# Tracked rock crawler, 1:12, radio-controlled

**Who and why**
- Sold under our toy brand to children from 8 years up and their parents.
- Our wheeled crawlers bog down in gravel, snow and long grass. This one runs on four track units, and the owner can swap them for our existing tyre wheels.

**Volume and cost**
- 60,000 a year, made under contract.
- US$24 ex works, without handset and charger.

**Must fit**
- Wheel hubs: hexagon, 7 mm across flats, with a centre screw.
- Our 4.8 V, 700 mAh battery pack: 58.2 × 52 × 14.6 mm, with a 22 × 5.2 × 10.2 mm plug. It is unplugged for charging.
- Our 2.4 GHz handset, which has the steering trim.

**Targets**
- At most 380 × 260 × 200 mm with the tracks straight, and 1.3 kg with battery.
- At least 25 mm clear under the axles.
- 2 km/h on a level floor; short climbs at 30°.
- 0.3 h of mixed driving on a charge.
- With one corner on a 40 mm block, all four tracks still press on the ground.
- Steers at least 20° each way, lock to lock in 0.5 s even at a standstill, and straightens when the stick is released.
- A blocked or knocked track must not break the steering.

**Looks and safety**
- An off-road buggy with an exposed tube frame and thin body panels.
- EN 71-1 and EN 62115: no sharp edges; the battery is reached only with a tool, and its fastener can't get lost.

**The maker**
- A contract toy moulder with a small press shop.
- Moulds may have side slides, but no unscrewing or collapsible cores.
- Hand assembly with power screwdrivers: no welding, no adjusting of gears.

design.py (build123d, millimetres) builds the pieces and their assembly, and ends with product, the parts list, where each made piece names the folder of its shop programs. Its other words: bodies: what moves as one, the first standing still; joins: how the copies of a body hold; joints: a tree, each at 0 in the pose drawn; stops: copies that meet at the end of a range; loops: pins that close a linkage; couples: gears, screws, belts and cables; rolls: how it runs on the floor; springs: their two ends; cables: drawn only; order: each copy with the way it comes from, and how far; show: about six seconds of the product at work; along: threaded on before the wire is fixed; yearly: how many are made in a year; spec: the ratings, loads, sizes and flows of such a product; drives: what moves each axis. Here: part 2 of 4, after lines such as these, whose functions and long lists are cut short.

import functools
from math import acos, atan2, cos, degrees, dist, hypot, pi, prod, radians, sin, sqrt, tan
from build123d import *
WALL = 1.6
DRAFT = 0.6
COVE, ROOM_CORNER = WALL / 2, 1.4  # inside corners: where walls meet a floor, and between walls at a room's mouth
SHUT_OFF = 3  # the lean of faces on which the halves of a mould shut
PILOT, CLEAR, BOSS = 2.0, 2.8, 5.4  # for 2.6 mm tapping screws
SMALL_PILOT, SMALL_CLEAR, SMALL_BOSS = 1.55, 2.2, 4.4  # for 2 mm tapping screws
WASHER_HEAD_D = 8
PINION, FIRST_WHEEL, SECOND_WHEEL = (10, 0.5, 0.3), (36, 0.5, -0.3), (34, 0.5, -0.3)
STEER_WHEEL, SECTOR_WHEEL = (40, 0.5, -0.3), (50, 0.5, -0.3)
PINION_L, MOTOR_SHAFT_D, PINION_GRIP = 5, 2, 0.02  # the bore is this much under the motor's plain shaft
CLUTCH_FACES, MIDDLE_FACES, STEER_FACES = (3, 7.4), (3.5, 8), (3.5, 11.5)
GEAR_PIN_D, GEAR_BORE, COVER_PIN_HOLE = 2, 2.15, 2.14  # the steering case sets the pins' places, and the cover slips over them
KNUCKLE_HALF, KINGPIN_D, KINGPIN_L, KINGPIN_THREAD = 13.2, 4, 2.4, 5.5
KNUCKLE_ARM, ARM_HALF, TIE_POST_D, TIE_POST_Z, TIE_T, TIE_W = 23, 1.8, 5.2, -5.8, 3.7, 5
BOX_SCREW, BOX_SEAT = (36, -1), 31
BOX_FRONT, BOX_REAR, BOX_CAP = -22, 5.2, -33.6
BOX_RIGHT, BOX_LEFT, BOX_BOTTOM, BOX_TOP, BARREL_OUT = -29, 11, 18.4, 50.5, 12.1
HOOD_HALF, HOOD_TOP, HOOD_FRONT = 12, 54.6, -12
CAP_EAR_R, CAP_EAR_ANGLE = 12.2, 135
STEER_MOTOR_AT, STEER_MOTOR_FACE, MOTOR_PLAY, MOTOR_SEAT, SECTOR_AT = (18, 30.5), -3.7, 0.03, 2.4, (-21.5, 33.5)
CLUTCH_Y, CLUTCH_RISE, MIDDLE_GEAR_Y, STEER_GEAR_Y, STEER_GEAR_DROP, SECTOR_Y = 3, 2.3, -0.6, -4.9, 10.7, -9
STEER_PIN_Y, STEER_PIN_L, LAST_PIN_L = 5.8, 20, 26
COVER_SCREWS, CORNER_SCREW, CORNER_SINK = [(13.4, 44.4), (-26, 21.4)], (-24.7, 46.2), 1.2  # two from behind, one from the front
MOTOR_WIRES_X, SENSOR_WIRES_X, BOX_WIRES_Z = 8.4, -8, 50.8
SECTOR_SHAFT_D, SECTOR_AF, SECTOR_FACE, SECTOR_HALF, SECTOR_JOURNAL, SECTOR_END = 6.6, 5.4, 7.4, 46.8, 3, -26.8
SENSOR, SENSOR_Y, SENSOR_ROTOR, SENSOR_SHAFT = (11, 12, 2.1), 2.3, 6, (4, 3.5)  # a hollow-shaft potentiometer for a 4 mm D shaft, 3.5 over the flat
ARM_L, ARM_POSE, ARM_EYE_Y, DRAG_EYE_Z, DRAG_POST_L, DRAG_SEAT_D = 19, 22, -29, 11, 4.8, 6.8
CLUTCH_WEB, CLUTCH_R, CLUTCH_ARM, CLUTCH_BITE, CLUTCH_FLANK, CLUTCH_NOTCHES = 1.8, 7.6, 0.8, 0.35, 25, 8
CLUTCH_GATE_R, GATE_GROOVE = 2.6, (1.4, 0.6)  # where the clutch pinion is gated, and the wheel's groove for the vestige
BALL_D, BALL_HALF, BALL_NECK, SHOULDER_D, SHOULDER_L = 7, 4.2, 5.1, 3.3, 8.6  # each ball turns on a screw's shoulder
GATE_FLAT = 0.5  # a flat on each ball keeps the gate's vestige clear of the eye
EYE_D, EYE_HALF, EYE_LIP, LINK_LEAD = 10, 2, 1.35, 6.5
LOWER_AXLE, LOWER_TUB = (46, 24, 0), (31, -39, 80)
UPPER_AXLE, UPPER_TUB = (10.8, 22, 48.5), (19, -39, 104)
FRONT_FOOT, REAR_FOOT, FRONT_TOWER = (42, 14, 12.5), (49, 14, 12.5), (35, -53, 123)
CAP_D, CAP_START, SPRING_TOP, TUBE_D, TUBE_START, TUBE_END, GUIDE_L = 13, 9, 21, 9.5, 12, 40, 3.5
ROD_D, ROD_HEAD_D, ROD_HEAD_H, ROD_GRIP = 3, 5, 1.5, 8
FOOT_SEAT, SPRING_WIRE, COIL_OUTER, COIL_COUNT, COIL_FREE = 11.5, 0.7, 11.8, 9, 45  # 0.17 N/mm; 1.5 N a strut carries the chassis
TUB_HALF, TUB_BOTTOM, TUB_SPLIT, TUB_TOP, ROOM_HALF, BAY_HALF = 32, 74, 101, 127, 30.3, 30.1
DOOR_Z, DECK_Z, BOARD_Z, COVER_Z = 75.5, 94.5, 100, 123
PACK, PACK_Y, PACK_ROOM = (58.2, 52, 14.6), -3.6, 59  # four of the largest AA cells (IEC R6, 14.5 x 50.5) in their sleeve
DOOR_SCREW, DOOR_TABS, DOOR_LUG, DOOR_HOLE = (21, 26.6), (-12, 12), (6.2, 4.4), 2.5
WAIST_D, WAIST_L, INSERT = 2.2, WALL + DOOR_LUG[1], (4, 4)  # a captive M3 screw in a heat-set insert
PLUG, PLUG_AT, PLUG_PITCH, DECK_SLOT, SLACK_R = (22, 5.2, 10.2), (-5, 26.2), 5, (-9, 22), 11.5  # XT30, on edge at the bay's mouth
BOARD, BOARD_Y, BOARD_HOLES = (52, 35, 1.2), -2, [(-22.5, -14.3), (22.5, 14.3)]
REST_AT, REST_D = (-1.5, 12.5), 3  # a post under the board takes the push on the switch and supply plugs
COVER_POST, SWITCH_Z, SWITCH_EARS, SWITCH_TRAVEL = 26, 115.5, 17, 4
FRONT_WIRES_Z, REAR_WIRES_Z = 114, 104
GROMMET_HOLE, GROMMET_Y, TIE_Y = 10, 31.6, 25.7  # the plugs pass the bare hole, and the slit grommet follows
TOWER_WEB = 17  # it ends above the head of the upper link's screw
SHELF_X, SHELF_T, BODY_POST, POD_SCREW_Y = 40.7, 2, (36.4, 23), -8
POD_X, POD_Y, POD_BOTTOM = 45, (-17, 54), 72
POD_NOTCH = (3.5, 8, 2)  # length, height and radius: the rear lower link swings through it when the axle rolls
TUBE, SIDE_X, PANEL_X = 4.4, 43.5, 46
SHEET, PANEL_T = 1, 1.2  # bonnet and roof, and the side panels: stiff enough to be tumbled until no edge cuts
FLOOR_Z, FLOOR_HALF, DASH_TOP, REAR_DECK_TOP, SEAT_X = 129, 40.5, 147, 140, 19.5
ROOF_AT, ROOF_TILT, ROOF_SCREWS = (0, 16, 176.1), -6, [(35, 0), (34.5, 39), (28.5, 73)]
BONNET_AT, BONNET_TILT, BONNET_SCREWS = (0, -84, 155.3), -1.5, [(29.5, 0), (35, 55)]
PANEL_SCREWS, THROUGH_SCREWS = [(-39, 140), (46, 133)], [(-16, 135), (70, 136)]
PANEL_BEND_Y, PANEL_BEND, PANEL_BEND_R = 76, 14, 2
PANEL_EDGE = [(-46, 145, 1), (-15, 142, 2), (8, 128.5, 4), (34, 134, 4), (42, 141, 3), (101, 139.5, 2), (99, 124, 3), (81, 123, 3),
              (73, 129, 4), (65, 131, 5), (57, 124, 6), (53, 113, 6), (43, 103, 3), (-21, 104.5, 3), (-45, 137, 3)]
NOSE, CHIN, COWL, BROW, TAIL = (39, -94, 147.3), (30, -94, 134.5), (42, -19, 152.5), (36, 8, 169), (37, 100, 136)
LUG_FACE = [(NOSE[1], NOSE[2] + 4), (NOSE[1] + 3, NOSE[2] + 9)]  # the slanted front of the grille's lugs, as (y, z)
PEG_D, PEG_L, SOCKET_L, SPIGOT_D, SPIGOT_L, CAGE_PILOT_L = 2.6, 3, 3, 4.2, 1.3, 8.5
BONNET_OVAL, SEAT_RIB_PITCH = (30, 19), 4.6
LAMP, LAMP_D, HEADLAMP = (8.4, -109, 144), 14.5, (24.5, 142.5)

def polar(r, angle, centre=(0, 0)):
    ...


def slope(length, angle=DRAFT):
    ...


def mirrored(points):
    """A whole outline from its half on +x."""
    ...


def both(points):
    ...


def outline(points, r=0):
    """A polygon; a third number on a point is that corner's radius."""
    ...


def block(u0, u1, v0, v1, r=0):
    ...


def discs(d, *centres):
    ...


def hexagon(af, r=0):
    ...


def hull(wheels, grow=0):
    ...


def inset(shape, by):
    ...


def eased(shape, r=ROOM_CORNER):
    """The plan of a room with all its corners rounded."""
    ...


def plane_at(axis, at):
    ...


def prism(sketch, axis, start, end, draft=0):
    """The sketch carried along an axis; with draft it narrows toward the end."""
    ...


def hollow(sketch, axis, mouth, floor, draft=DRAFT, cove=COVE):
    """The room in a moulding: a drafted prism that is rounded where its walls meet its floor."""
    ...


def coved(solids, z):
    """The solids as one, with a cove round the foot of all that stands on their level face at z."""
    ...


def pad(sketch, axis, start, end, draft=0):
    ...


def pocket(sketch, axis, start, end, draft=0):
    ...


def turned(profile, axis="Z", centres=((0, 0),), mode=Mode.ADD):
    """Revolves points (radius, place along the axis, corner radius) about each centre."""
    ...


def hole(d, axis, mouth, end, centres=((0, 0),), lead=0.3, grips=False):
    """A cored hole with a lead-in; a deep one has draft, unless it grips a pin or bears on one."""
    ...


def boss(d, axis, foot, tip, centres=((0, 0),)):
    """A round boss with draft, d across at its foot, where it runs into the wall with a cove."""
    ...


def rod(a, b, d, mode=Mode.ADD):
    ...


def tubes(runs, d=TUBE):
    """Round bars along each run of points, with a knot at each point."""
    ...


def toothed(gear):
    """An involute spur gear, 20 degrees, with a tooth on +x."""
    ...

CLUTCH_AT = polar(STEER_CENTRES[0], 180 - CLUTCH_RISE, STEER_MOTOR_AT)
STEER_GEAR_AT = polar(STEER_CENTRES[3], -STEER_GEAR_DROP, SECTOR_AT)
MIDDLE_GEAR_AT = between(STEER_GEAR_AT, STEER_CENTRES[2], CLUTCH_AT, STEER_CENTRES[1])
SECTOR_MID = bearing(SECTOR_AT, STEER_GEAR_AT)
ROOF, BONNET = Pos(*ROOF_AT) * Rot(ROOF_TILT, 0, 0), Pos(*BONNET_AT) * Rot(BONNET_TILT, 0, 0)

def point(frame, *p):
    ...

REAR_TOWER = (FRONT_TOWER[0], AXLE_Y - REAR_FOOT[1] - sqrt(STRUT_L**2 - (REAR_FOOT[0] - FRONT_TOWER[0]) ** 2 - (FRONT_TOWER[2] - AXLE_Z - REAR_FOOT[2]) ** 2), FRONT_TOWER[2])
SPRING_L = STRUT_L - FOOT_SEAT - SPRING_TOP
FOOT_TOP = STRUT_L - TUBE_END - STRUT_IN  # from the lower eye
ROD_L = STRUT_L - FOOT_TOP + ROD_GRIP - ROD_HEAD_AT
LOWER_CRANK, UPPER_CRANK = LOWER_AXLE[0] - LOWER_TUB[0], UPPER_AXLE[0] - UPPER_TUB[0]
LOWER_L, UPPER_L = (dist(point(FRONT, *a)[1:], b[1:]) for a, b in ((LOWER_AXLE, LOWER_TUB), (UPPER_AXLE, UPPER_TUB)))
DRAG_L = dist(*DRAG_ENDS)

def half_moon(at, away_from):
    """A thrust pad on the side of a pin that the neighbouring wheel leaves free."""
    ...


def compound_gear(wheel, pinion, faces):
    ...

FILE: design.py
def eye(axis, centre, along=0):
    """A ring that snaps over a pivot ball, added to the part in hand."""
    turned([(0, along - EYE_HALF), (EYE_D / 2 - 0.4, along - EYE_HALF), (EYE_D / 2, along - 1.2), (EYE_D / 2 + 0.03, along), (EYE_D / 2, along + 1.2), (EYE_D / 2 - 0.4, along + EYE_HALF), (0, along + EYE_HALF)], axis, [centre])
    r = BALL_D / 2 + 0.08
    lip = sqrt(r**2 - EYE_LIP**2)
    with BuildSketch(Plane.XZ, mode=Mode.PRIVATE) as seat:
        with BuildLine():
            ThreePointArc((lip, -EYE_LIP), (r, 0), (lip, EYE_LIP))
            Polyline((lip, EYE_LIP), (4, EYE_HALF), (4, 3), (0, 3), (0, -3), (4, -3), (4, -EYE_HALF), (lip, -EYE_LIP))
        make_face()
    add(plane_at(axis, along) * Pos(*centre) * revolve(seat.sketch, Axis.Z, mode=Mode.PRIVATE), mode=Mode.SUBTRACT)


def make_drag_link():
    """Its eyes stand a quarter turn apart; they are crowned and waisted, so that they can tilt on their posts."""
    waist = TIE_POST_D / 2 + 0.1
    half = [(waist + 0.45, 1.65), (EYE_D / 2 - 0.4, 1.3), (EYE_D / 2, 1)]
    ring = [(waist, 0), *half, *[(r, -z) for r, z in reversed(half)]]
    with BuildPart() as link:
        for up in (1, -1):
            pad(outline([(4, -2.4), (DRAG_L - 9, -2.4), (DRAG_L - 4, -1.2), (DRAG_L - 4, 1.2), (DRAG_L - 9, 2.4), (4, 2.4)]), "Z", 0, up * 1.25, 2)
            for start, end in ((6.5, DRAG_L / 2 - 2), (DRAG_L / 2 - 0.6, DRAG_L - 9)):
                pocket(block(start, end, -1.1, 1.1, 1), "Z", up * 1.25, up * 0.55, 2)
        turned(ring)
        turned(ring, "Y", [(DRAG_L, 0)])
    return link.part


def box_outline():
    (x, z), r = STEER_MOTOR_AT, BARREL_OUT
    return outline([(BOX_RIGHT, BOX_BOTTOM, 3), (x + r, BOX_BOTTOM, 11.5), (x + r, z + r, 11.5), (BOX_LEFT, z + r, 1), (BOX_LEFT, BOX_TOP, 2.5), (BOX_RIGHT, BOX_TOP, 2.5)])


def hood_outline():
    return block(-HOOD_HALF, HOOD_HALF, STEER_MOTOR_AT[1], HOOD_TOP - 0.3, 2.5)


def box_room():
    """The room in the steering case, with its hood and the motor's cap."""
    room = hollow(eased(inset(box_outline(), WALL)), "Y", BOX_REAR, BOX_FRONT + WALL)
    room += hollow(eased(inset(hood_outline(), WALL)), "Y", BOX_REAR, HOOD_FRONT + WALL)
    return room + hollow(discs(2 * (BARREL_OUT - WALL - 0.3), STEER_MOTOR_AT), "Y", BOX_FRONT + 2 * WALL, BOX_CAP + WALL)


def motor_section(m, play=0):
    """A can with its two flats, which face y."""
    with BuildSketch() as section:
        Circle(m["d"] / 2 + play)
        Rectangle(2 * m["d"], m["flats"] + 2 * play, mode=Mode.INTERSECT)
    return section.sketch


def make_steering_case():
    (x, z), inner, cap = STEER_MOTOR_AT, BOX_FRONT + WALL, STEER_MOTOR_FACE - MOTOR_130["body"] - 0.05
    clutch_end, middle_end, gear_end = (y - faces[1] - 0.2 for y, faces in ((CLUTCH_Y, CLUTCH_FACES), (MIDDLE_GEAR_Y, MIDDLE_FACES), (STEER_GEAR_Y, STEER_FACES)))
    ears = [polar(s * CAP_EAR_R, CAP_EAR_ANGLE, STEER_MOTOR_AT) for s in (1, -1)]
    with BuildPart() as case:
        pad(box_outline(), "Y", BOX_REAR, BOX_FRONT, DRAFT)
        pad(hood_outline(), "Y", BOX_REAR, HOOD_FRONT, DRAFT)
        pad(block(-HOOD_HALF - 1.4, HOOD_HALF + 1.4, HOOD_TOP - 1.8, HOOD_TOP, 0.6), "Y", BOX_REAR, HOOD_FRONT - 2.5, DRAFT)
        # the motor's cap, with its flange, ears and dimples, is moulded in one with the case
        turned([(0, BOX_FRONT), (11.75, BOX_FRONT), (11.7, BOX_FRONT - 2), (11.2, BOX_FRONT - 2), (11.1, BOX_CAP + 3), (10.4, BOX_CAP + 0.6), (9, BOX_CAP), (5, BOX_CAP),
                (4, BOX_CAP - 1.4), (0, BOX_CAP - 1.4)], "Y", [STEER_MOTOR_AT])
        pad(discs(4.2, ears[0]), "Y", BOX_FRONT + 1, BOX_FRONT - 2.6, DRAFT)
        pad(discs(4.2, ears[1]), "Y", BOX_REAR, BOX_FRONT - 2.6, DRAFT)
        pocket(discs(1.6, *ears), "Y", BOX_FRONT - 2.6, BOX_FRONT - 1)
        pocket(discs(1.8, *[polar(7, a, STEER_MOTOR_AT) for a in (35, -25)]), "Y", BOX_CAP, BOX_CAP + 0.5)
        pad(discs(6, (CORNER_SCREW[0], BOX_TOP - 2.2)), "Y", BOX_FRONT + 13.5, BOX_FRONT, DRAFT)  # the boss along the upper right corner
        pad(discs(SMALL_BOSS + 0.6, COVER_SCREWS[0]), "Y", BOX_REAR, BOX_REAR - 10, DRAFT)
        for s, wall in ((1, x + BARREL_OUT - 1), (-1, BOX_RIGHT + 1)):  # feet
            pad(block(wall, s * (BOX_SCREW[0] + 3.6), BOX_SEAT - 0.07, BOX_SEAT + 2.27), "Y", BOX_REAR, BOX_SCREW[1] - 3.6, DRAFT)
        add(box_room(), mode=Mode.SUBTRACT)
        # the motor sits by its rear boss; two ribs on its flats hold it until the cover takes its front rim
        boss(9, "Y", BOX_CAP + WALL, cap, [STEER_MOTOR_AT])
        for s in (1, -1):
            pad(block(x + s * MOTOR_130["flats"] / 2, x + s * 10.8, z - 0.9, z + 0.9), "Y", BOX_CAP + WALL, STEER_MOTOR_FACE - MOTOR_SEAT - 1, DRAFT)
        hole(MOTOR_130["boss"] + 2 * MOTOR_PLAY, "Y", cap, BOX_CAP + WALL, [STEER_MOTOR_AT])
        pad(discs(4.6, CLUTCH_AT, MIDDLE_GEAR_AT), "Y", inner, middle_end, DRAFT)
        pad(half_moon(CLUTCH_AT, STEER_GEAR_AT), "Y", inner, clutch_end, DRAFT)
        pad(discs(4.6, STEER_GEAR_AT), "Y", inner, gear_end, DRAFT)
        for at, mouth, length in ((CLUTCH_AT, clutch_end, STEER_PIN_L), (MIDDLE_GEAR_AT, middle_end, STEER_PIN_L), (STEER_GEAR_AT, gear_end, LAST_PIN_L)):
            floor = STEER_PIN_Y - length - 0.1  # each pin bears at the bottom of its hole, and in the cover
            pocket(discs(GEAR_PIN_D + 2 * slope(mouth - floor), at), "Y", mouth, floor, DRAFT)
        pad(discs(SMALL_BOSS + 0.2, COVER_SCREWS[1]), "Y", inner, BOX_REAR, DRAFT)
        hole(SMALL_PILOT, "Y", BOX_REAR, BOX_REAR - 8.5, COVER_SCREWS)
        pad(block(BOX_RIGHT + 1, CORNER_SCREW[0] + 3, CORNER_SCREW[1] - 3, BOX_TOP - 1, 1.5), "Y", inner, inner + CORNER_SINK)
        hole(4.2, "Y", BOX_FRONT, BOX_FRONT + CORNER_SINK, [CORNER_SCREW], 0.2)
        pocket(discs(SMALL_CLEAR, CORNER_SCREW), "Y", BOX_FRONT, inner + CORNER_SINK)
        pad(discs(9.6, SECTOR_AT), "Y", inner, SECTOR_Y - SECTOR_FACE - 0.2, DRAFT)
        hole(SECTOR_SHAFT_D + 0.1, "Y", SECTOR_Y - SECTOR_FACE - 0.2, BOX_FRONT, [SECTOR_AT])
        pocket(discs(CLEAR, *both([BOX_SCREW])), "Z", BOX_SEAT - 1, BOX_SEAT + 3)
    return case.part


def make_steering_cover():
    (x, z), (sx, sz), half, post_end = STEER_MOTOR_AT, SECTOR_AT, SENSOR[0] / 2 + 0.05, BOX_FRONT + WALL + CORNER_SINK
    with BuildPart() as cover:
        for shape in (box_outline(), hood_outline(), discs(SMALL_BOSS + 0.6, COVER_SCREWS[0])):
            pad(shape, "Y", BOX_REAR, BOX_REAR + WALL)
        # three fingers, with a lead-in, bear on the motor's face and centre its front rim; they stand clear of the clutch wheel
        face, rim = STEER_MOTOR_FACE + 0.05, STEER_MOTOR_FACE - MOTOR_SEAT
        pad(block(x + 6, x + 9.8, z - 3, z + 3), "Y", BOX_REAR, rim, DRAFT)
        for up in (1, -1):
            pad(block(x - 6.4, x - 3.6, z + up * 7, z + up * 10.35), "Y", BOX_REAR, rim, DRAFT)
            pad(block(x - 4.6, x - 0.6, z + up * 6.6, z + up * 9.9), "Y", BOX_REAR, face, DRAFT)
        pocket(discs(STEER_WHEEL[0] * STEER_WHEEL[1] + 1.7, CLUTCH_AT), "Y", rim, BOX_REAR, DRAFT)
        pocket(Pos(x, z) * Rot(0, 0, 90) * motor_section(MOTOR_130, MOTOR_PLAY), "Y", rim, face)
        pocket(Pos(x, z) * Rot(0, 0, 90) * motor_section(MOTOR_130, 0.35), "Y", rim, rim + 0.8, 25)
        right, floor, top = BOX_RIGHT + WALL + 0.1, BOX_BOTTOM + WALL + 0.1, BOX_TOP - WALL - 0.1
        for lip in ((right, right + 1.2, sz - 3, sz + 3), (-12, 0, floor, floor + 1.2), (-20, -13, top - 1.2, top), (x + 9, x + 10.3, z - 1.5, z + 1.5)):
            pad(block(*lip), "Y", BOX_REAR, BOX_REAR - 1.2)
        for up in (1, -1):  # cheeks that key the sensor, with a lead-in
            tip = SENSOR_Y - SENSOR[2]
            cheek = [(BOX_REAR, half - 1.1), (SENSOR_Y + 0.05, half - 1.1), (SENSOR_Y + 0.05, half), (tip + 0.5, half), (tip, half + 0.4), (tip, half + 1.3), (BOX_REAR, half + 1.4)]
            add(prism(outline([(y, sz + up * h) for y, h in cheek]), "X", sx - 5, sx + 5)[0] & prism(block(sx - 4, sx + 4, sz - 9, sz + 9), "Y", BOX_REAR, tip, DRAFT)[0])
        pad(discs(4.8, CLUTCH_AT), "Y", BOX_REAR, CLUTCH_Y + 0.2)
        pad(discs(4.8, MIDDLE_GEAR_AT, STEER_GEAR_AT), "Y", BOX_REAR, CLUTCH_Y + 0.4)
        pad(half_moon(MIDDLE_GEAR_AT, CLUTCH_AT), "Y", BOX_REAR, MIDDLE_GEAR_Y + 0.2, DRAFT)
        pad(half_moon(STEER_GEAR_AT, [(a + b) / 2 for a, b in zip(CLUTCH_AT, MIDDLE_GEAR_AT)]), "Y", BOX_REAR, STEER_GEAR_Y + 0.2, DRAFT)
        for at, tip in ((CLUTCH_AT, CLUTCH_Y), (MIDDLE_GEAR_AT, MIDDLE_GEAR_Y), (STEER_GEAR_AT, STEER_GEAR_Y)):
            hole(COVER_PIN_HOLE, "Y", tip + 0.2, STEER_PIN_Y + 0.1, [at], grips=True)
        pad(discs(SECTOR_JOURNAL + 3.4, SECTOR_AT), "Y", BOX_REAR, SENSOR_Y + 0.3)
        hole(SECTOR_JOURNAL + 0.15, "Y", SENSOR_Y + 0.3, BOX_REAR, [SECTOR_AT], 0.2)
        pad(discs(SMALL_BOSS + 0.2, CORNER_SCREW), "Y", BOX_REAR, post_end, DRAFT)
        hole(SMALL_PILOT, "Y", post_end, post_end + 7.5, [CORNER_SCREW])
        pocket(discs(2.2, CORNER_SCREW), "Y", BOX_REAR + WALL, BOX_REAR - 8, DRAFT)
        pocket(discs(3.2, STEER_MOTOR_AT), "Y", BOX_REAR, BOX_REAR + WALL)  # clears the motor's shaft
        pocket(discs(SMALL_CLEAR, *COVER_SCREWS), "Y", BOX_REAR, BOX_REAR + WALL)
        for way in (MOTOR_WIRES_X, SENSOR_WIRES_X):  # notches open to the edge, so that the leads are laid in with their plugs on
            pocket(block(way - 1.5, way + 1.5, BOX_WIRES_Z - 1.4, HOOD_TOP + 2, 1), "Y", BOX_REAR, BOX_REAR + WALL)
    return cover.part


def clutch_tooth(grow=0):
    """On +x; it stands CLUTCH_BITE beyond the wall of the wheel's pocket."""
    tip, root = CLUTCH_R + CLUTCH_BITE + grow, CLUTCH_R - 0.5
    half = 0.25 + (tip - root) / tan(radians(CLUTCH_FLANK))
    return outline([(root, -half), (tip, -0.25), (tip, 0.25), (root, half)])


def make_clutch_wheel():
    with BuildPart() as wheel:
        pad(toothed(STEER_WHEEL), "Z", 0, CLUTCH_FACES[0])
        pocket(discs(2 * CLUTCH_R), "Z", CLUTCH_WEB, CLUTCH_FACES[0])
        for k in range(CLUTCH_NOTCHES):
            pocket(Rot(0, 0, 360 * (k + 0.5) / CLUTCH_NOTCHES) * clutch_tooth(0.02), "Z", CLUTCH_WEB, CLUTCH_FACES[0])
        pocket(discs(2 * CLUTCH_GATE_R + GATE_GROOVE[0]) - discs(2 * CLUTCH_GATE_R - GATE_GROOVE[0]), "Z", CLUTCH_WEB, CLUTCH_WEB - GATE_GROOVE[1])
        pocket(discs(GEAR_BORE), "Z", 0, CLUTCH_WEB)
    return wheel.part


def make_clutch_pinion():
    """Four sprung arms hold in the wheel's notches up to about 9 N mm. Steering asks 3.3 here and the stalled motor gives 14.4, so a blocked track slips it."""
    low, high, r, tooth = CLUTCH_WEB, CLUTCH_FACES[0], CLUTCH_R - 0.3, 1.5 * 360 / CLUTCH_NOTCHES
    with BuildPart() as pinion:
        pad(discs(2 * r), "Z", low, high)
        pocket(discs(2 * (r - CLUTCH_ARM)), "Z", low, high)
        for turn in (0, 180):
            pocket(outline([(0, 0), polar(9, turn + tooth + 17), polar(9, turn + 163 - tooth)]), "Z", low, high)
            for way in (1, -1):
                pad(Rot(0, 0, turn + way * tooth) * clutch_tooth(), "Z", low, high)
        pad(block(0.4 - r, r - 0.4, -1.1, 1.1), "Z", low, high)
        pad(discs(6.6), "Z", low, high)
        pad(toothed(PINION), "Z", high, CLUTCH_FACES[1])
        hole(GEAR_BORE, "Z", low, CLUTCH_FACES[1], lead=0.2, grips=True)
    return pinion.part


def make_middle_gear():
    return compound_gear(STEER_WHEEL, PINION, MIDDLE_FACES)


def make_steering_gear():
    return compound_gear(STEER_WHEEL, PINION, STEER_FACES)


def d_shaft(play=0):
    """The sensor's shaft, with its flat toward +x."""
    d, over_flat = SENSOR_SHAFT
    with BuildSketch() as section:
        Circle(d / 2 + play)
        add(block(-d, over_flat - d / 2 + play, -d, d), mode=Mode.INTERSECT)
    return section.sketch


def make_sector():
    """Along z, forward, from the rear face of its teeth; it is drawn straight ahead. Its rear end turns the sensor."""
    r, j, web = SECTOR_SHAFT_D / 2, SECTOR_JOURNAL / 2, SECTOR_FACE - 2
    rear, journal, seat, shoulder, end = (SECTOR_Y - y for y in (BOX_REAR - 0.2, SENSOR_Y + 0.1, SENSOR_Y - SENSOR[2] - 0.3, BOX_FRONT - 0.3, SECTOR_END))
    fan = outline([(0, 0), *[polar(20, SECTOR_MID + a) for a in (-SECTOR_HALF, 0, SECTOR_HALF)]])
    with BuildPart() as sector:
        pad(Rot(0, 0, SECTOR_MID) * toothed(SECTOR_WHEEL), "Z", 0, SECTOR_FACE)
        add(prism(fan, "Z", 0, SECTOR_FACE), mode=Mode.INTERSECT)
        pocket(outline([polar(radius, SECTOR_MID + a) for radius, a in ((4.6, -24), (10, -36), (10, 0), (10, 36), (4.6, 24))], 0.6), "Z", 0, web, DRAFT)
        turned([(0, 0), (2.5, 0), (2.6, web), (4.6, web), (4.6, SECTOR_FACE), (r + 0.02, SECTOR_FACE), (r - 0.05, shoulder), (0, shoulder)])
        pad(hexagon(SECTOR_AF), "Z", shoulder, end, DRAFT)
        for turn in (0, 90):  # a ribbed shank
            pad(Rot(0, 0, turn) * block(-r - 0.2, r + 0.2, -0.9, 0.9), "Z", web, seat, DRAFT)
        pad(discs(SENSOR_SHAFT[0] + 0.2), "Z", 0, seat, DRAFT)
        pad(d_shaft(), "Z", seat, journal)
        turned([(0, rear), (j - 0.4, rear), (j - 0.02, rear + 0.4), (j - 0.02, journal), (0, journal)])
        hole(SMALL_PILOT, "Z", end, end - 15, grips=True)
    return sector.part


def make_steering_arm():
    """Along z, forward, from its rear face; it hangs toward -y."""
    back, tip = BOX_FRONT - 0.3, (0, -ARM_L)
    plate, seat, floor = 2.5, back - ARM_EYE_Y - DRAG_POST_L / 2, back - SECTOR_END
    with BuildPart() as arm:
        pad(hull([((0, 0), 4.9), (tip, 3.6)]), "Z", 0, plate)
        pad(hull([((0, 0), 4.9), ((0, -9), 3.2)]), "Z", plate, 8.7, 2)
        pad(discs(DRAG_SEAT_D, tip), "Z", plate, seat, DRAFT)
        pad(discs(TIE_POST_D + 0.04, tip), "Z", seat, seat + DRAG_POST_L, DRAFT)
        pocket(hexagon(SECTOR_AF + 0.1), "Z", 0, floor, DRAFT)
        pocket(hull([((0, -6.2), 2), ((0, -9), 1.6)]), "Z", 0, 7, DRAFT)
        hole(4.8, "Z", 8.7, floor + 1.5)
        pocket(discs(SMALL_CLEAR), "Z", floor, floor + 1.5)
        hole(PILOT, "Z", seat + DRAG_POST_L, 0, [tip], 0.2)
    return arm.part


# ---------------------------------------------------------------- links and struts
def make_pivot_ball():
    with BuildPart() as ball:
        Sphere(BALL_D / 2)
        Cylinder(BALL_NECK / 2, 2 * BALL_HALF)
        Hole(SHOULDER_D / 2 + 0.06)
        pocket(block(BALL_D / 2 - GATE_FLAT, BALL_D, -BALL_D, BALL_D), "Z", -BALL_HALF, BALL_HALF)
    return ball.part


def link(length, crank, d):
    """Eyes along z, at x = 0 and at length; the second stands higher by crank."""
    path = [(2, 0, 0), (LINK_LEAD, 0, 0), (length - LINK_LEAD, 0, crank), (length - 2, 0, crank)]
    with BuildPart() as part:
        tubes([path[1:3]], d)
        rod(*path[:2], 3.7)
        rod(*path[2:], 3.7)
        eye("Z", (0, 0))
        eye("Z", (length, 0), crank)
    return part.part


def make_lower_link():
    return link(LOWER_L, LOWER_CRANK, 4.4)


def make_upper_link():
    return link(UPPER_L, UPPER_CRANK, 3.8)


def make_strut_cap():
    """Along z from the upper eye toward the axle."""
    r = CAP_D / 2
    with BuildPart() as cap:
        turned([(0, CAP_START), (r, CAP_START, 1.2), (r, SPRING_TOP), (0, SPRING_TOP)])
        pad(block(-EYE_HALF + 0.1, EYE_HALF - 0.1, -3.2, 3.2, 1.5), "Z", 2, CAP_START)
        eye("X", (0, 0))
        turned([(0, CAP_START + 1.6), (3.2, CAP_START + 1.6), (3.3, TUBE_START), (TUBE_D / 2 - 0.05, TUBE_START), (TUBE_D / 2 + 0.05, SPRING_TOP), (0, SPRING_TOP)], mode=Mode.SUBTRACT)
    return cap.part


def make_strut_tube():
    r, guide, bore = TUBE_D / 2, TUBE_END - GUIDE_L, ROD_HEAD_D / 2 + 0.1
    with BuildPart() as tube:
        turned([(bore + slope(guide - TUBE_START), TUBE_START), (r - 0.1, TUBE_START), (r, SPRING_TOP), (r - slope(TUBE_END - SPRING_TOP), TUBE_END - 0.6), (r - 0.8, TUBE_END),
                (ROD_D / 2 + 0.08, TUBE_END), (ROD_D / 2 + 0.08, guide), (bore, guide)])
    return tube.part


def make_strut_rod():
    """Along z from the underside of its head."""
    r = ROD_D / 2
    with BuildPart() as part:
        turned([(0, -ROD_HEAD_H), (ROD_HEAD_D / 2, -ROD_HEAD_H, 0.4), (ROD_HEAD_D / 2, 0, 0.2), (r, 0), (r, ROD_L - 0.4), (r - 0.3, ROD_L), (0, ROD_L)])
    return part.part


def make_strut_foot():
    """Along z from the lower eye toward the chassis."""
    with BuildPart() as foot:
        turned([(0, 7), (3, 7), (3.4, FOOT_SEAT - 2.2), (CAP_D / 2, FOOT_SEAT - 2, 0.6), (CAP_D / 2, FOOT_SEAT), (TUBE_D / 2 - 0.2, FOOT_SEAT), (TUBE_D / 2 - 0.4, FOOT_TOP, 0.5), (0, FOOT_TOP)])
        pad(block(-EYE_HALF + 0.1, EYE_HALF - 0.1, -2.6, 2.6, 1.5), "Z", 2, 7)
        eye("X", (0, 0))
        hole(ROD_D - 0.1, "Z", FOOT_TOP, FOOT_TOP - ROD_GRIP, grips=True)  # for the rod's knurled end
    return foot.part


def make_strut_spring():
    with BuildPart() as spring:
        turned([(COIL_OUTER / 2 - SPRING_WIRE, 0), (COIL_OUTER / 2, 0), (COIL_OUTER / 2, SPRING_L), (COIL_OUTER / 2 - SPRING_WIRE, SPRING_L)])
    return spring.part


# ---------------------------------------------------------------- chassis
COVER_SCREW_PLACES = [(x, y) for x in (-COVER_POST, COVER_POST) for y in (-COVER_POST, COVER_POST)]
BOARD_SCREW_PLACES = [(x, y + BOARD_Y) for x, y in BOARD_HOLES]
BODY_POST_PLACES = both([BODY_POST, (BODY_POST[0], -BODY_POST[1])])
EAR_W = 6.4
WIRE_HOLES = [(-1, FRONT_WIRES_Z), (1, REAR_WIRES_Z)]
SWITCH_Y = TUB_HALF + 3.6  # the tops of its two bosses


def tub_balls():
    """The ball centres on the tub's left side, front and rear."""
    return [(x, s * y, z) for x, y, z in (LOWER_TUB, UPPER_TUB) for s in (1, -1)] + [FRONT_TOWER, REAR_TOWER]


def tub_rooms():
    """The board's room above the deck and the battery bay under it."""
    return [hollow(block(-half, half, -half, half, ROOM_CORNER), "Z", mouth, floor) for half, mouth, floor in ((ROOM_HALF, TUB_TOP, DECK_Z + WALL), (BAY_HALF, TUB_BOTTOM, DECK_Z))]

def make_tub():
    plan, bay, deck = block(-TUB_HALF, TUB_HALF, -TUB_HALF, TUB_HALF, 2), BAY_HALF, DECK_Z + WALL
    inner, door_top, pack_end = ROOM_HALF, DOOR_Z + WALL, PACK_Y + PACK[1] / 2 + 0.2
    screw_x, lug_top = DOOR_SCREW[0], door_top + DOOR_LUG[1]
    low, high, on_wall = TUB_SPLIT, TUB_SPLIT + SHELF_T, lambda z, *cove: (TUB_HALF - slope(z - TUB_SPLIT), z, *cove)
    shelf = [(TUB_HALF - 1, low - 1), on_wall(low - 1), on_wall(low, COVE), (SHELF_X, low), (SHELF_X, high), on_wall(high, COVE), on_wall(high + 1), (TUB_HALF - 1, high + 1)]
    with BuildPart() as tub:
        pad(plan, "Z", TUB_SPLIT, TUB_TOP, DRAFT)
        pad(plan, "Z", TUB_SPLIT, TUB_BOTTOM, DRAFT)
        for s in (1, -1):
            pad(outline([(s * x, *rest) for x, *rest in shelf]), "Y", -28, 28)
            pad(block(s * (TUB_HALF - 1), s * (TUB_HALF + 1.2), -28, -20, 0.8), "Z", TUB_SPLIT, TUB_BOTTOM, DRAFT)  # a pilaster under the front body post
            for x, y, z in tub_balls():  # ears for the links, towers for the struts
                way, face = (1 if y > 0 else -1), x - BALL_HALF
                root, tip = way * (TUB_HALF - 1), y + way * 3.2
                wide = slope(y - root)
                pad(block(s * (face - EAR_W - wide), s * (face + wide), z - 2.7 - wide, z + 2.7 + wide, 1), "Y", root, tip, DRAFT)
                if z == FRONT_TOWER[2]:
                    middle = face - EAR_W / 2
                    web = prism(block(s * (middle - 1.2), s * (middle + 1.2), z - 24, z), "Y", root, tip, DRAFT)[0]
                    add(web & prism(outline([(root, z), (root, z - TOWER_WEB), (y, z - 2), (y, z)]), "X", -50, 50)[0])
        for x, y in BODY_POST_PLACES:  # sockets for the cockpit's posts
            s = 1 if x > 0 else -1
            pad(outline([(s * (TUB_HALF - 1), y - 4.3), (s * SHELF_X, y - 4.3, 4.2), (s * SHELF_X, y + 4.3, 4.2), (s * (TUB_HALF - 1), y + 4.3)]), "Z", TUB_SPLIT, TUB_SPLIT + 8, DRAFT)
        pad(discs(BOSS, *both([(BODY_POST[0], POD_SCREW_Y)])), "Z", TUB_SPLIT, TUB_SPLIT + 8, DRAFT)
        pad(discs(SMALL_BOSS, *both([(SWITCH_EARS / 2, SWITCH_Z)])), "Y", TUB_HALF - 1, SWITCH_Y, DRAFT)
        add(tub_rooms(), mode=Mode.SUBTRACT)
        # battery bay
        for s in (1, -1):
            for y in (-20, 12):
                pad(block(s * PACK_ROOM / 2, s * (bay + 0.8), y - 0.7, y + 0.7), "Z", DECK_Z, door_top, DRAFT)
        pad(block(-bay - 0.8, -27, pack_end, pack_end + 1.4), "Z", DECK_Z, door_top, DRAFT)  # it stops the pack, as does the insert's boss
        pad(block(screw_x - INSERT[0], screw_x + INSERT[0], pack_end, bay + 0.8, 1), "Z", DECK_Z, lug_top, DRAFT)
        hole(INSERT[0], "Z", lug_top, lug_top + INSERT[1] + 1.5, [DOOR_SCREW], grips=True)
        pocket(discs(INSERT[0] + 0.6, DOOR_SCREW), "Z", deck, lug_top + INSERT[1] + 3, DRAFT)
        pad(block(PLUG_AT[0] - 9, PLUG_AT[0] + 9, bay - 5.4, bay - 4, 0.5), "Z", DECK_Z, door_top + PLUG[2] + 0.1, DRAFT)  # keeps the plug at the mouth
        pocket(block(-bay, bay, bay - 2, TUB_HALF + 1), "Z", TUB_BOTTOM, door_top)
        for x in DOOR_TABS:
            pocket(block(x - 4.2, x + 4.2, DOOR_Z - 0.1, door_top + 0.1), "Y", -TUB_HALF, -bay + 0.5)
        pocket(Pos(*DECK_SLOT) * block(-5.5, 5.5, -6.5, 2.6, 1.5), "Z", DECK_Z, deck)  # the supply plug passes through it
        # posts for the board and its cover, ways for the leads and the switch
        pad(discs(SMALL_BOSS + 0.6, *BOARD_SCREW_PLACES), "Z", deck, BOARD_Z, DRAFT)
        hole(SMALL_PILOT, "Z", BOARD_Z, DECK_Z, BOARD_SCREW_PLACES)
        boss(REST_D, "Z", deck, BOARD_Z, [REST_AT])
        pad(discs(SMALL_BOSS + 0.3, *COVER_SCREW_PLACES), "Z", deck, COVER_Z, DRAFT)
        for x, y in COVER_SCREW_PLACES:
            pad(block(x, x * (inner + 0.4) / COVER_POST, y - 0.8, y + 0.8), "Z", deck, COVER_Z, DRAFT)
        hole(SMALL_PILOT, "Z", COVER_Z, COVER_Z - 8, COVER_SCREW_PLACES)
        for way, z in WIRE_HOLES:
            pocket(discs(GROMMET_HOLE, (0, z)), "Y", way * TUB_HALF, way * (inner - 1))
            pocket(discs(GROMMET_HOLE + 4.6, (0, z)), "Y", way * TUB_HALF, way * GROMMET_Y)
        pocket(block(-6.1, 6.1, SWITCH_Z - 3.3, SWITCH_Z + 3.3), "Y", TUB_HALF, inner - 1)
        hole(SMALL_PILOT, "Y", SWITCH_Y, inner - 1, both([(SWITCH_EARS / 2, SWITCH_Z)]))
        hole(6.3, "Z", TUB_SPLIT + 8, TUB_SPLIT + SHELF_T, BODY_POST_PLACES)
        pocket(discs(CLEAR, *BODY_POST_PLACES), "Z", TUB_SPLIT, TUB_SPLIT + SHELF_T)
        hole(PILOT, "Z", TUB_SPLIT, TUB_SPLIT + 8, both([(BODY_POST[0], POD_SCREW_Y)]))
        for x, y, z in tub_balls():
            for s in (1, -1):
                pocket(discs(PILOT, (y, z)), "X", s * (x - BALL_HALF + 1), s * (x - BALL_HALF - EAR_W - 1))
    return tub.part


def make_battery_door():
    half, top, (x0, y0) = TUB_HALF - 2.2, DOOR_Z + WALL, DOOR_SCREW
    with BuildPart() as door:
        pad(block(-half, half, -half, TUB_HALF - 0.3, 1.2), "Z", DOOR_Z, DOOR_Z + WALL)
        for x in DOOR_TABS:
            pad(block(x - 4, x + 4, -TUB_HALF + 0.3, -half + 1, 0.8), "Z", DOOR_Z, DOOR_Z + WALL)
        for y in (14, 17, 20):  # thumb grip
            pad(block(-14, 2, y - 0.6, y + 0.6, 0.5), "Z", DOOR_Z, DOOR_Z - 0.6)
        # The screw's thread is run once through the tight hole; undone, it drops into the lug and stays with the door
        pad(block(x0 - DOOR_LUG[0] / 2, x0 + DOOR_LUG[0] / 2, y0 - DOOR_LUG[0] / 2, y0 + DOOR_LUG[0] / 2, 1.5), "Z", top, top + DOOR_LUG[1], DRAFT)
        hole(3.5, "Z", top + DOOR_LUG[1], top, [DOOR_SCREW], 0.1)
        hole(DOOR_HOLE, "Z", DOOR_Z, top, [DOOR_SCREW])
    return door.part


def make_board_cover():
    half = ROOM_HALF - 0.4
    with BuildPart() as cover:
        pad(block(-half, half, -half, half, 1.5), "Z", COVER_Z, COVER_Z + 1.4)
        pad(block(-10, 10, -0.7, 0.7, 0.5), "Z", COVER_Z + 1.4, COVER_Z + 4.2, 2)
        for y in (-18, -13, -8, 8, 13, 18):
            pocket(block(-14, 14, y - 1, y + 1, 0.9), "Z", COVER_Z, COVER_Z + 1.4)
        pocket(discs(SMALL_CLEAR, *COVER_SCREW_PLACES), "Z", COVER_Z, COVER_Z + 1.4)
    return cover.part


def pod_room():
    return hollow(block(TUB_HALF - 8, POD_X - WALL, POD_Y[0] + WALL, POD_Y[1] + 8, ROOM_CORNER), "Z", POD_BOTTOM, TUB_SPLIT - WALL)


def pod_trim():
    """A pod is open toward the tub and to the rear; its edges there lean, so that the mould shuts along them"""
    return prism(block(TUB_HALF, 2 * POD_X, 2 * POD_Y[0], POD_Y[1]), "Z", POD_BOTTOM, TUB_SPLIT, SHUT_OFF)[0]


def pod_notch():
    """At the rear lower corner, as (y, z); it leans like the pod's open edges."""
    length, height, r = POD_NOTCH
    y, z, top = POD_Y[1], POD_BOTTOM + height, length - height * tan(radians(SHUT_OFF))
    return outline([(y - length, POD_BOTTOM), (y + length, POD_BOTTOM), (y + top, z, r), (y - top, z, r)])


def side_pod(side):
    root, top = TUB_HALF - 4, TUB_SPLIT - WALL
    with BuildPart() as pod:
        pad(block(root, POD_X, POD_Y[0], POD_Y[1] + 4, 2.5), "Z", POD_BOTTOM, TUB_SPLIT, DRAFT)
        pad(block(root, POD_X + 0.6, POD_Y[0] - 0.6, POD_Y[1] + 4, 3.1), "Z", POD_BOTTOM, POD_BOTTOM + 3)
        add(pod_room(), mode=Mode.SUBTRACT)
        add(pod_trim(), mode=Mode.INTERSECT)
        pocket(pod_notch(), "X", TUB_HALF, 2 * POD_X)
        pocket(discs(CLEAR, BODY_POST, (BODY_POST[0], POD_SCREW_Y)), "Z", top, TUB_SPLIT)
        if side < 0:
            mirror(about=Plane.YZ, mode=Mode.REPLACE)
    return pod.part


def make_left_pod():
    return side_pod(1)


def make_right_pod():
    return side_pod(-1)


def make_board():
    with BuildPart() as board:
        pad(block(-BOARD[0] / 2, BOARD[0] / 2, -BOARD[1] / 2, BOARD[1] / 2), "Z", 0, BOARD[2])
        pocket(discs(SMALL_CLEAR, *BOARD_HOLES), "Z", 0, BOARD[2])
    return board.part


# ---------------------------------------------------------------- body
def cockpit_plan():
    return mirrored([(FLOOR_HALF, -36, 3), (FLOOR_HALF, 74, 6), (32, 96, 3)])


def cockpit_form(wall):
    """The raised shapes of the cockpit; with a wall, the hollows under them."""
    z0 = FLOOR_Z
    raised = lambda plan, top, draft, ledge=0: hollow(inset(plan, wall + ledge), "Z", z0, top - wall, draft, wall / 2)
    forms = [raised(block(-FLOOR_HALF, FLOOR_HALF, -36, -11, 3), DASH_TOP, 1, 0.1),
             raised(outline(mirrored([(FLOOR_HALF, 63, 3), (FLOOR_HALF, 74, 6), (32, 96, 3)])), REAR_DECK_TOP, 1, 0.1),
             raised(block(-17, 17, 69, 90, 4), REAR_DECK_TOP + 5, 4),  # fuel cell
             raised(block(-4.6, 4.6, -14, 34, 3), z0 + 7, 6)]  # tunnel
    for x in (SEAT_X, -SEAT_X):
        forms.append(raised(block(x - 11, x + 11, 15, 42, 4), z0 + 5, 10))
        rows = [(z0, 13, 37, 57), (151, 12.4, 43, 56.2), (156, 8.6, 45, 55.9), (162 - wall / 2, 7.2, 47, 55.5), (164 - wall, 4.8, 48.2, 54.7)]
        forms += loft([plane_at("Z", z) * block(x - w + wall, x + w - wall, y0 + wall, y1 - wall, 2.8 - wall) for z, w, y0, y1 in rows], ruled=True, mode=Mode.PRIVATE).solids()
    return forms


def make_cockpit():
    seats = [point(BONNET, x, y, -SHEET) for x, y in both(BONNET_SCREWS[1:])]
    floor = prism(inset(outline(cockpit_plan()), -2 * COVE), "Z", FLOOR_Z, FLOOR_Z + WALL)[0]
    dash, deck, fuel_cell, tunnel, *buckets = cockpit_form(0)
    with BuildPart() as cockpit:
        add(coved([floor, dash, deck, *buckets], FLOOR_Z + WALL))
        add(coved([floor, tunnel], FLOOR_Z + WALL))
        add(coved([deck, fuel_cell], REAR_DECK_TOP))
        add(prism(outline(cockpit_plan()), "Z", FLOOR_Z, ROOF_AT[2]), mode=Mode.INTERSECT)
        for x in (SEAT_X, -SEAT_X):
            for s in (1, -1):  # side bolsters
                wing = prism(block(x + s * 9.4, x + s * 12, 20, 48, 1), "Z", FLOOR_Z + 1, 152, DRAFT)[0]
                add(wing & prism(outline([(20, FLOOR_Z), (21, 137), (35, 139, 4), (41, 151), (48, 152), (48, FLOOR_Z)]), "X", -50, 50)[0])
            for k in (-1, 0, 1):  # ribs up the seat's back
                rib = prism(block(x + k * SEAT_RIB_PITCH - 1.5, x + k * SEAT_RIB_PITCH + 1.5, 30, 50), "Z", FLOOR_Z + 1, 160, DRAFT)[0]
                add(rib & prism(outline([(36.3, FLOOR_Z), (42.3, 151), (44.3, 156), (46.6, 160), (48, 160), (48, FLOOR_Z)]), "X", -50, 50)[0])
        for y in (74, 79.5, 85):  # straps over the fuel cell
            pad(block(-14, 14, y - 0.9, y + 0.9, 0.6), "Z", REAR_DECK_TOP + 5, REAR_DECK_TOP + 5.8, 5)
        add(cockpit_form(WALL), mode=Mode.SUBTRACT)
        for x, y, z in seats:  # the bonnet rests on these
            pad(discs(SMALL_BOSS + 0.2, (x, y)), "Z", DASH_TOP, z - 0.06, DRAFT)
            hole(SMALL_PILOT, "Z", z - 0.06, DASH_TOP - WALL, [(x, y)])
        for x, y in BODY_POST_PLACES:
            top, base = (DASH_TOP if y < 0 else FLOOR_Z + WALL), TUB_SPLIT + SHELF_T
            if y < 0:
                pad(block(x - 3.5 * x / abs(x), x + 3 * x / abs(x), y - 3.6, y + 3.6, 1), "Z", top - 1, FLOOR_Z, DRAFT)
            turned([(0, base), (2.7, base), (3, base + 0.5), (3 + slope(FLOOR_Z - base), FLOOR_Z), (0, FLOOR_Z)], "Z", [(x, y)])
            hole(PILOT, "Z", base, base + 9, [(x, y)])
            hole(3.6, "Z", top, base + 10, [(x, y)])
        for (y, z), top in zip(THROUGH_SCREWS, (DASH_TOP, REAR_DECK_TOP)):
            for s in (1, -1):
                pad(block(s * (FLOOR_HALF - CAGE_PILOT_L - 1), s * (FLOOR_HALF - 1), y - 2.2, y + 2.2, 1), "Z", top - 1, z - 3, DRAFT)
                pad(block(s * (FLOOR_HALF - 2.9), s * (FLOOR_HALF - 1), y - 3.4, y + 3.4, 0.5), "Z", top - 1, z - 3.6, DRAFT)
                hole(SPIGOT_D + 0.1, "X", s * FLOOR_HALF, s * (FLOOR_HALF - SPIGOT_L - 0.1), [(y, z)], 0.5)  # for the cage's spigot
                hole(SMALL_PILOT, "X", s * (FLOOR_HALF - SPIGOT_L - 0.1), s * (FLOOR_HALF - CAGE_PILOT_L), [(y, z)], grips=True)
    return cockpit.part


def roof_knot(x, y):
    return point(ROOF, x, y, -SHEET - 2.8)


def cage_runs():
    """The centre lines of the left half's tubes."""
    side = lambda y, z: (SIDE_X, y, z)
    front, middle, rear = (roof_knot(*p) for p in ROOF_SCREWS)
    hoop = roof_knot(34.2, 50)
    scuttle, pillar = (side(*p) for p in PANEL_SCREWS)
    hinge, quarter = (side(*p) for p in THROUGH_SCREWS)
    waist, strut, sill_front, sill_rear = side(39, 139), side(56, 137.5), side(-19, 107), side(41, 105.5)
    return [[CHIN, NOSE, scuttle, hinge, side(8, 126), side(34, 131.5), waist, strut, quarter, TAIL],
            [scuttle, sill_front, sill_rear, pillar, waist, hoop],
            [CHIN, (38, -62, 134), scuttle],
            [sill_front, hinge, COWL, BROW, front, middle, hoop, rear, TAIL],
            [hinge, front], [strut, rear]]


def cage_bars():
    """Where the half cross bars start."""
    return [roof_knot(34.2, 50), TAIL]


def cage_half(side):
    with BuildPart() as cage:
        tubes(cage_runs())
        for x, y, z in cage_bars():
            pad(discs(TUBE - 0.1, (y, z)), "X", x, 0, DRAFT)
            if side > 0:  # spigots
                turned([(0, 0), (0.85, 0), (0.85, -2), (0.5, -2.5), (0, -2.5)], "X", [(y, z)])
            else:
                hole(1.8, "X", 0, 2.8, [(y, z)])
        for x, y in ROOF_SCREWS:
            add(ROOF * prism(discs(5.2, (x, y)), "Z", -SHEET, -7.4)[0])
            add(ROOF * prism(discs(SMALL_PILOT, (x, y)), "Z", 0, -6.7)[0], mode=Mode.SUBTRACT)
        for x, y, z in (NOSE, CHIN, COWL, BROW):
            pad(discs(5.2, (y, z)), "X", x + 0.3, x - SOCKET_L)
            hole(PEG_D + 0.1, "X", x - SOCKET_L, x - SOCKET_L + PEG_L + 0.2, [(y, z)], 0.5, grips=True)
            pocket(discs(5.2, (y, z)), "X", x - SOCKET_L, x - SOCKET_L - 4)
        pad(discs(5.6, *PANEL_SCREWS, *THROUGH_SCREWS), "X", FLOOR_HALF, PANEL_X)
        r, tip = SPIGOT_D / 2, FLOOR_HALF - SPIGOT_L
        turned([(0, tip), (r - 0.3, tip), (r - 0.02, tip + 0.3), (r, FLOOR_HALF), (0, FLOOR_HALF)], "X", THROUGH_SCREWS)  # they locate it on the cockpit
        hole(SMALL_PILOT, "X", PANEL_X, FLOOR_HALF, PANEL_SCREWS, grips=True)
        hole(SMALL_CLEAR, "X", PANEL_X, SIDE_X, THROUGH_SCREWS)
        hole(SMALL_CLEAR + 0.1, "X", tip, SIDE_X, THROUGH_SCREWS, 0.1)
        if side < 0:
            mirror(about=Plane.YZ, mode=Mode.REPLACE)
    return cage.part


def make_left_cage():
    return cage_half(1)


def make_right_cage():
    return cage_half(-1)


def pegged_bar(socket, across, axis_plane):
    """A cross bar with a peg at each end for two sockets of the cage, added to the part in hand."""
    end = socket[0] - SOCKET_L - 0.05
    half = [(0, end + PEG_L), (PEG_D / 2 - 0.3, end + PEG_L), (PEG_D / 2, end + PEG_L - 0.4), (PEG_D / 2, end), (TUBE / 2, end)]
    turned(half + [(r, -x) for r, x in reversed(half)], "X", [(across, axis_plane)])


SCREEN_L = dist(COWL[1:], BROW[1:])


def make_windscreen_frame():
    """Flat, from the cowl bar along y to the brow bar."""
    with BuildPart() as frame:
        pegged_bar(COWL, 0, 0)
        pegged_bar(BROW, SCREEN_L, 0)
        for s in (1, -1):
            rod((s * 21, 0, 0), (s * 2.4, SCREEN_L, 0), 3.4)
    return frame.part


GRILLE_BACK, GRILLE_FACE = NOSE[1] + 1, NOSE[1] - 2.6
GRILLE_HOLES = [point(BONNET, x, y, -3)[:2] for x, y in both(BONNET_SCREWS[:1])]


def make_grille():
    y, top, low = NOSE[1], NOSE[2], CHIN[2]
    with BuildPart() as grille:
        pegged_bar(NOSE, y, top)
        pegged_bar(CHIN, y, low)
        for x in (-15.5, 0, 15.5):
            pad(block(x - 1.1, x + 1.1, low, top), "Y", GRILLE_BACK, y - 1.6)
        turned([(0, GRILLE_BACK), (5.8, GRILLE_BACK), (5.8, y), (5.6, y - 3.4), (4.6, y - 3.4), (4.4, y - 2.4), (2.6, y - 3), (0, y - 3.2)], "Y", both([HEADLAMP]))
        pad(discs(6, *both([LAMP[::2]])), "Y", GRILLE_BACK, GRILLE_FACE)
        for x, _ in both(BONNET_SCREWS[:1]):  # lugs under the bonnet
            lug = prism(block(x - 2.4, x + 2.4, top, top + 9), "Y", y, BONNET_AT[1] + 3, DRAFT)[0]
            add(lug & prism(outline([(y, top), *LUG_FACE, (y + 14, top + 9), (y + 14, top + 1.5)]), "X", -50, 50)[0])
        add(BONNET * prism(block(-50, 50, -20, 20), "Z", -SHEET, 10)[0], mode=Mode.SUBTRACT)
        pocket(discs(SMALL_PILOT, *GRILLE_HOLES), "Z", top, top + 9)
        pocket(discs(SMALL_CLEAR, *both([LAMP[::2]])), "Y", y + 3, y - 3)
        pocket(discs(4.4, *both([LAMP[::2]])), "Y", y + 3, GRILLE_BACK)
    return grille.part


def nose_runs():
    top, low = (14.5, -113, 156), (22, -105, 133.5)
    lamp_top, lamp_low = (LAMP[0], *top[1:]), (LAMP[0], *low[1:])
    half = [[lamp_top, top, (33.5, -103, 155), (37.5, -102, 149), (32, -103, 140), low, lamp_low], [top, low]]
    return half + [[(-x, y, z) for x, y, z in run] for run in half] + [both([lamp_top]), both([lamp_low])]


def make_nose_bar():
    y, z = LAMP[1:]
    r, lamps, runs = LAMP_D / 2, both([LAMP[::2]]), nose_runs()
    with BuildPart() as bar:
        top, low = runs[0][1], runs[0][5]
        tubes([run[1:6] if len(run) > 2 else run for run in runs[:4]] + [both([top]), both([low])])
        for a, b in zip(*runs[4:]):
            rod(a, b, 2.6)
        turned([(0, y + 2.8), (r - 0.06, y + 2.8), (r, y), (r - 0.06, y - 2.8), (r - 1, y - 2.8), (r - 1.2, y - 2), (3.4, y - 2.9), (0, y - 3.2)], "Y", lamps)
        for lamp_x, _ in lamps:  # flutes on the lenses
            for k in range(-2, 3):
                half = sqrt((r - 0.7) ** 2 - (2.4 * k) ** 2)
                pad(block(lamp_x + 2.4 * k - 0.55, lamp_x + 2.4 * k + 0.55, z - half, z + half), "Y", y - 1.8, y - 3.5 + 0.25 * abs(k), 3)
        pocket(discs(LAMP_D - 2.8, *lamps), "Y", y + 6, y - 0.8, 2)
        pad(discs(SMALL_BOSS + 0.3, *lamps), "Y", y - 0.8, GRILLE_FACE, DRAFT)
        hole(SMALL_PILOT, "Y", GRILLE_FACE, y + 1, lamps)
    return bar.part


def dish(plan, depth, lean, radius, wall, top=0):
    """A pressed form under z = top: its flat has that plan, its sides lean out; with a wall, the form inside the sheet."""
    with BuildPart() as form:
        pad(inset(plan, wall / cos(radians(lean)) - slope(depth, lean)), "Z", top - depth, top - wall, lean)
        fillet(form.faces().sort_by(Axis.Z)[-1].edges(), radius - wall)
    return form.part


BONNET_DEPTH, ROOF_DEPTH = 12, 6


def bonnet_form(wall):
    with BuildPart() as form:
        add(dish(outline(mirrored([(35.5, -11, 7), (40.6, 76, 7)])), BONNET_DEPTH, 35, 4, wall))
        add(dish(outline(mirrored([(16, 8, 6), (21, 66, 6)])), 4, 62, 6, wall, 3))  # power bulge
        for x, y in both([BONNET_OVAL]):
            add(dish(block(x - 3, x + 3, y - 7, y + 7, 2.9), 2, 62, 2.5, wall, 0.8))
    return form.part


def bonnet_trim():
    return prism(outline([(-25, -3.2), (61.5, -9.4), (61.5, 10), (-25, 10)]), "X", -60, 60)[0]


def make_bonnet():
    with BuildPart() as bonnet:
        add(bonnet_form(0))
        add(bonnet_form(SHEET), mode=Mode.SUBTRACT)
        add(bonnet_trim(), mode=Mode.INTERSECT)
        pocket(discs(SMALL_CLEAR, *both(BONNET_SCREWS)), "Z", 1, -2)
    return bonnet.part


def roof_form(wall):
    return dish(outline(mirrored([(0, -6, 120), (38.4, -3.6, 4), (37.6, 50, 60), (31.4, 77, 4)])), ROOF_DEPTH, 60, 4, wall)


def roof_trim():
    return prism(outline(mirrored([(0, -14.5, 120), (39.8, -10.5, 5), (39.6, 50.5, 60), (32.8, 79.5, 4)])), "Z", -ROOF_DEPTH, 2)[0]


def make_roof():
    with BuildPart() as roof:
        add(roof_form(0))
        add(roof_form(SHEET), mode=Mode.SUBTRACT)
        add(roof_trim(), mode=Mode.INTERSECT)
        pocket(discs(SMALL_CLEAR, *both(ROOF_SCREWS)), "Z", 1, -2)
    return roof.part


def side_panel(side):
    r, centre = PANEL_BEND_R, (PANEL_X - PANEL_BEND_R, PANEL_BEND_Y)
    with BuildPart() as panel:
        with BuildSketch():
            with BuildLine():
                for radius in (r, r + PANEL_T):
                    arc = CenterArc(centre, radius, 0, PANEL_BEND)
                    Line(arc @ 0, (centre[0] + radius, -60))
                    Line(arc @ 1, polar(40, 90 + PANEL_BEND, tuple(arc @ 1)))
                Line((PANEL_X, -60), (PANEL_X + PANEL_T, -60))
                Line(*[polar(40, 90 + PANEL_BEND, polar(radius, PANEL_BEND, centre)) for radius in (r, r + PANEL_T)])
            make_face()
        extrude(amount=160)
        add(prism(outline(PANEL_EDGE), "X", 20, 60), mode=Mode.INTERSECT)
        pocket(discs(SMALL_CLEAR, *PANEL_SCREWS, *THROUGH_SCREWS), "X", 20, 60)
        if side < 0:
            mirror(about=Plane.YZ, mode=Mode.REPLACE)
    return panel.part


def make_left_panel():
    return side_panel(1)


def make_right_panel():
    return side_panel(-1)


# ---------------------------------------------------------------- bought parts
MOTOR_280 = dict(d=24.2, flats=18.3, body=30.8, cap=6, boss=8, boss_h=2, shaft=10, tabs=3.5)
MOTOR_130 = dict(d=20.1, flats=15.1, body=25, cap=5, boss=6.1, boss_h=1.6, shaft=9, tabs=3)


def motor_can(m):
    """The face lies on z = 0, the flats face y."""
    with BuildPart() as motor:
        pad(motor_section(m), "Z", 0, m["cap"] - m["body"])
        pad(motor_section(m, -0.5), "Z", m["cap"] - m["body"], -m["body"])
        pad(discs(m["boss"]), "Z", m["boss_h"], -m["body"] - 1.6)
        for s in (1, -1):  # terminals
            pad(block(s * 0.3 * m["d"] - 0.2, s * 0.3 * m["d"] + 0.2, -1, 1), "Z", -m["body"], -m["body"] - m["tabs"])
        pocket(discs(MOTOR_SHAFT_D + 0.04), "Z", m["boss_h"], -6)
    return motor.part


def motor_shaft(m):
    r = MOTOR_SHAFT_D / 2
    with BuildPart() as shaft:
        turned([(0, -5.9), (r, -5.9), (r, m["shaft"] - 0.2), (r - 0.2, m["shaft"]), (0, m["shaft"])])
    return shaft.part


def cross_recess(top, d):
    for turn in (0, 90):
        add(Rot(0, 0, turn) * prism(outline(mirrored([(0.5 * d, top), (0.15 * d, top - 0.45 * d)])), "Y", -0.12 * d, 0.12 * d)[0], mode=Mode.SUBTRACT)


def screw_shank(d, length, start=0):
    return [(d / 2, -start), (d / 2, 0.8 * d - start - length), (0.1 * d, -start - length), (0, -start - length)]


@functools.cache
def make_screw(d, length):
    with BuildPart() as screw:
        turned([(0, 0.83 * d), (0.63 * d, 0.83 * d), (0.94 * d, 0.48 * d), (0.94 * d, 0), *screw_shank(d, length)])
        cross_recess(0.83 * d, d)
    return screw.part


def make_shaft_screw():
    """ISO 7045 M2.5 x 10."""
    with BuildPart() as screw:
        turned([(0, 2.1), (1.45, 2.1), (2.5, 0.9), (2.5, 0), (1.25, 0), (1.25, -9.7), (0.95, -10), (0, -10)])
        cross_recess(2.1, 2.5)
    return screw.part


def make_washer_screw(length, shoulder=0):
    plain = [(SHOULDER_D / 2, 0), (SHOULDER_D / 2, -shoulder)] if shoulder else []
    with BuildPart() as screw:
        turned([(0, 2), (1.8, 2), (2.5, 1.3), (2.5, 0.7), (WASHER_HEAD_D / 2, 0.5), (WASHER_HEAD_D / 2, 0), *plain, *screw_shank(2.6, length, shoulder)])
        cross_recess(2, 2.6)
    return screw.part


def make_kingpin():
    """Origin at the end of its shoulder."""
    with BuildPart() as pin:
        turned([(0, KINGPIN_L + 1.3), (2.6, KINGPIN_L + 1.3), (3.2, KINGPIN_L + 0.7), (3.2, KINGPIN_L), (KINGPIN_D / 2, KINGPIN_L), (KINGPIN_D / 2, 0), *screw_shank(2.6, KINGPIN_THREAD)])
        cross_recess(KINGPIN_L + 1.3, 2.6)
    return pin.part


def make_pin(d, length):
    with BuildPart() as pin:
        Cylinder(d / 2, length, align=(Align.CENTER, Align.CENTER, Align.MIN))
        chamfer(pin.edges().filter_by(GeomType.CIRCLE), 0.1 * d)
    return pin.part


def make_door_screw():
    """M3, waisted under the head."""
    r, end = WAIST_D / 2, -WAIST_L - INSERT[1]
    with BuildPart() as screw:
        turned([(0, 2.1), (1.7, 2.1), (2.8, 0.9), (2.8, 0), (r, 0), (r, -WAIST_L), (1.5, -WAIST_L), (1.5, end + 0.4), (1.1, end), (0, end)])
        cross_recess(2.1, 2.6)
    return screw.part


def make_insert():
    with BuildPart() as insert:
        turned([(1.5, 0), (INSERT[0] / 2, 0), (INSERT[0] / 2, -INSERT[1]), (1.5, -INSERT[1])])
    return insert.part


def make_sensor_body():
    """Along z, forward, from its back; three tags stand out toward +x."""
    half = SENSOR[0] / 2
    with BuildPart() as body:
        pad(block(-half, SENSOR[1] - half, -half, half, 1), "Z", 0, SENSOR[2])
        for y in (-2.5, 0, 2.5):
            pad(block(half, SENSOR[1] - half + 2, y - 0.5, y + 0.5), "Z", 0.9, 1.2)
        pocket(discs(SENSOR_ROTOR + 0.1), "Z", 0, SENSOR[2])
    return body.part


def make_sensor_rotor():
    with BuildPart() as rotor:
        pad(discs(SENSOR_ROTOR), "Z", 0, SENSOR[2])
        pocket(d_shaft(0.02), "Z", 0, SENSOR[2])
    return rotor.part


def make_grommet():
    """The wall's outer face lies on z = 0."""
    r = GROMMET_HOLE / 2
    with BuildPart() as grommet:
        turned([(3.5, 2, 0.4), (7, 2, 0.8), (7, 0, 0.8), (r, 0), (r, -1.5), (7, -1.5, 0.8), (7, -3.5, 0.8), (3.5, -3.5, 0.4)])
        pocket(block(0, 8, -0.1, 0.1), "Z", -4, 3)
    return grommet.part
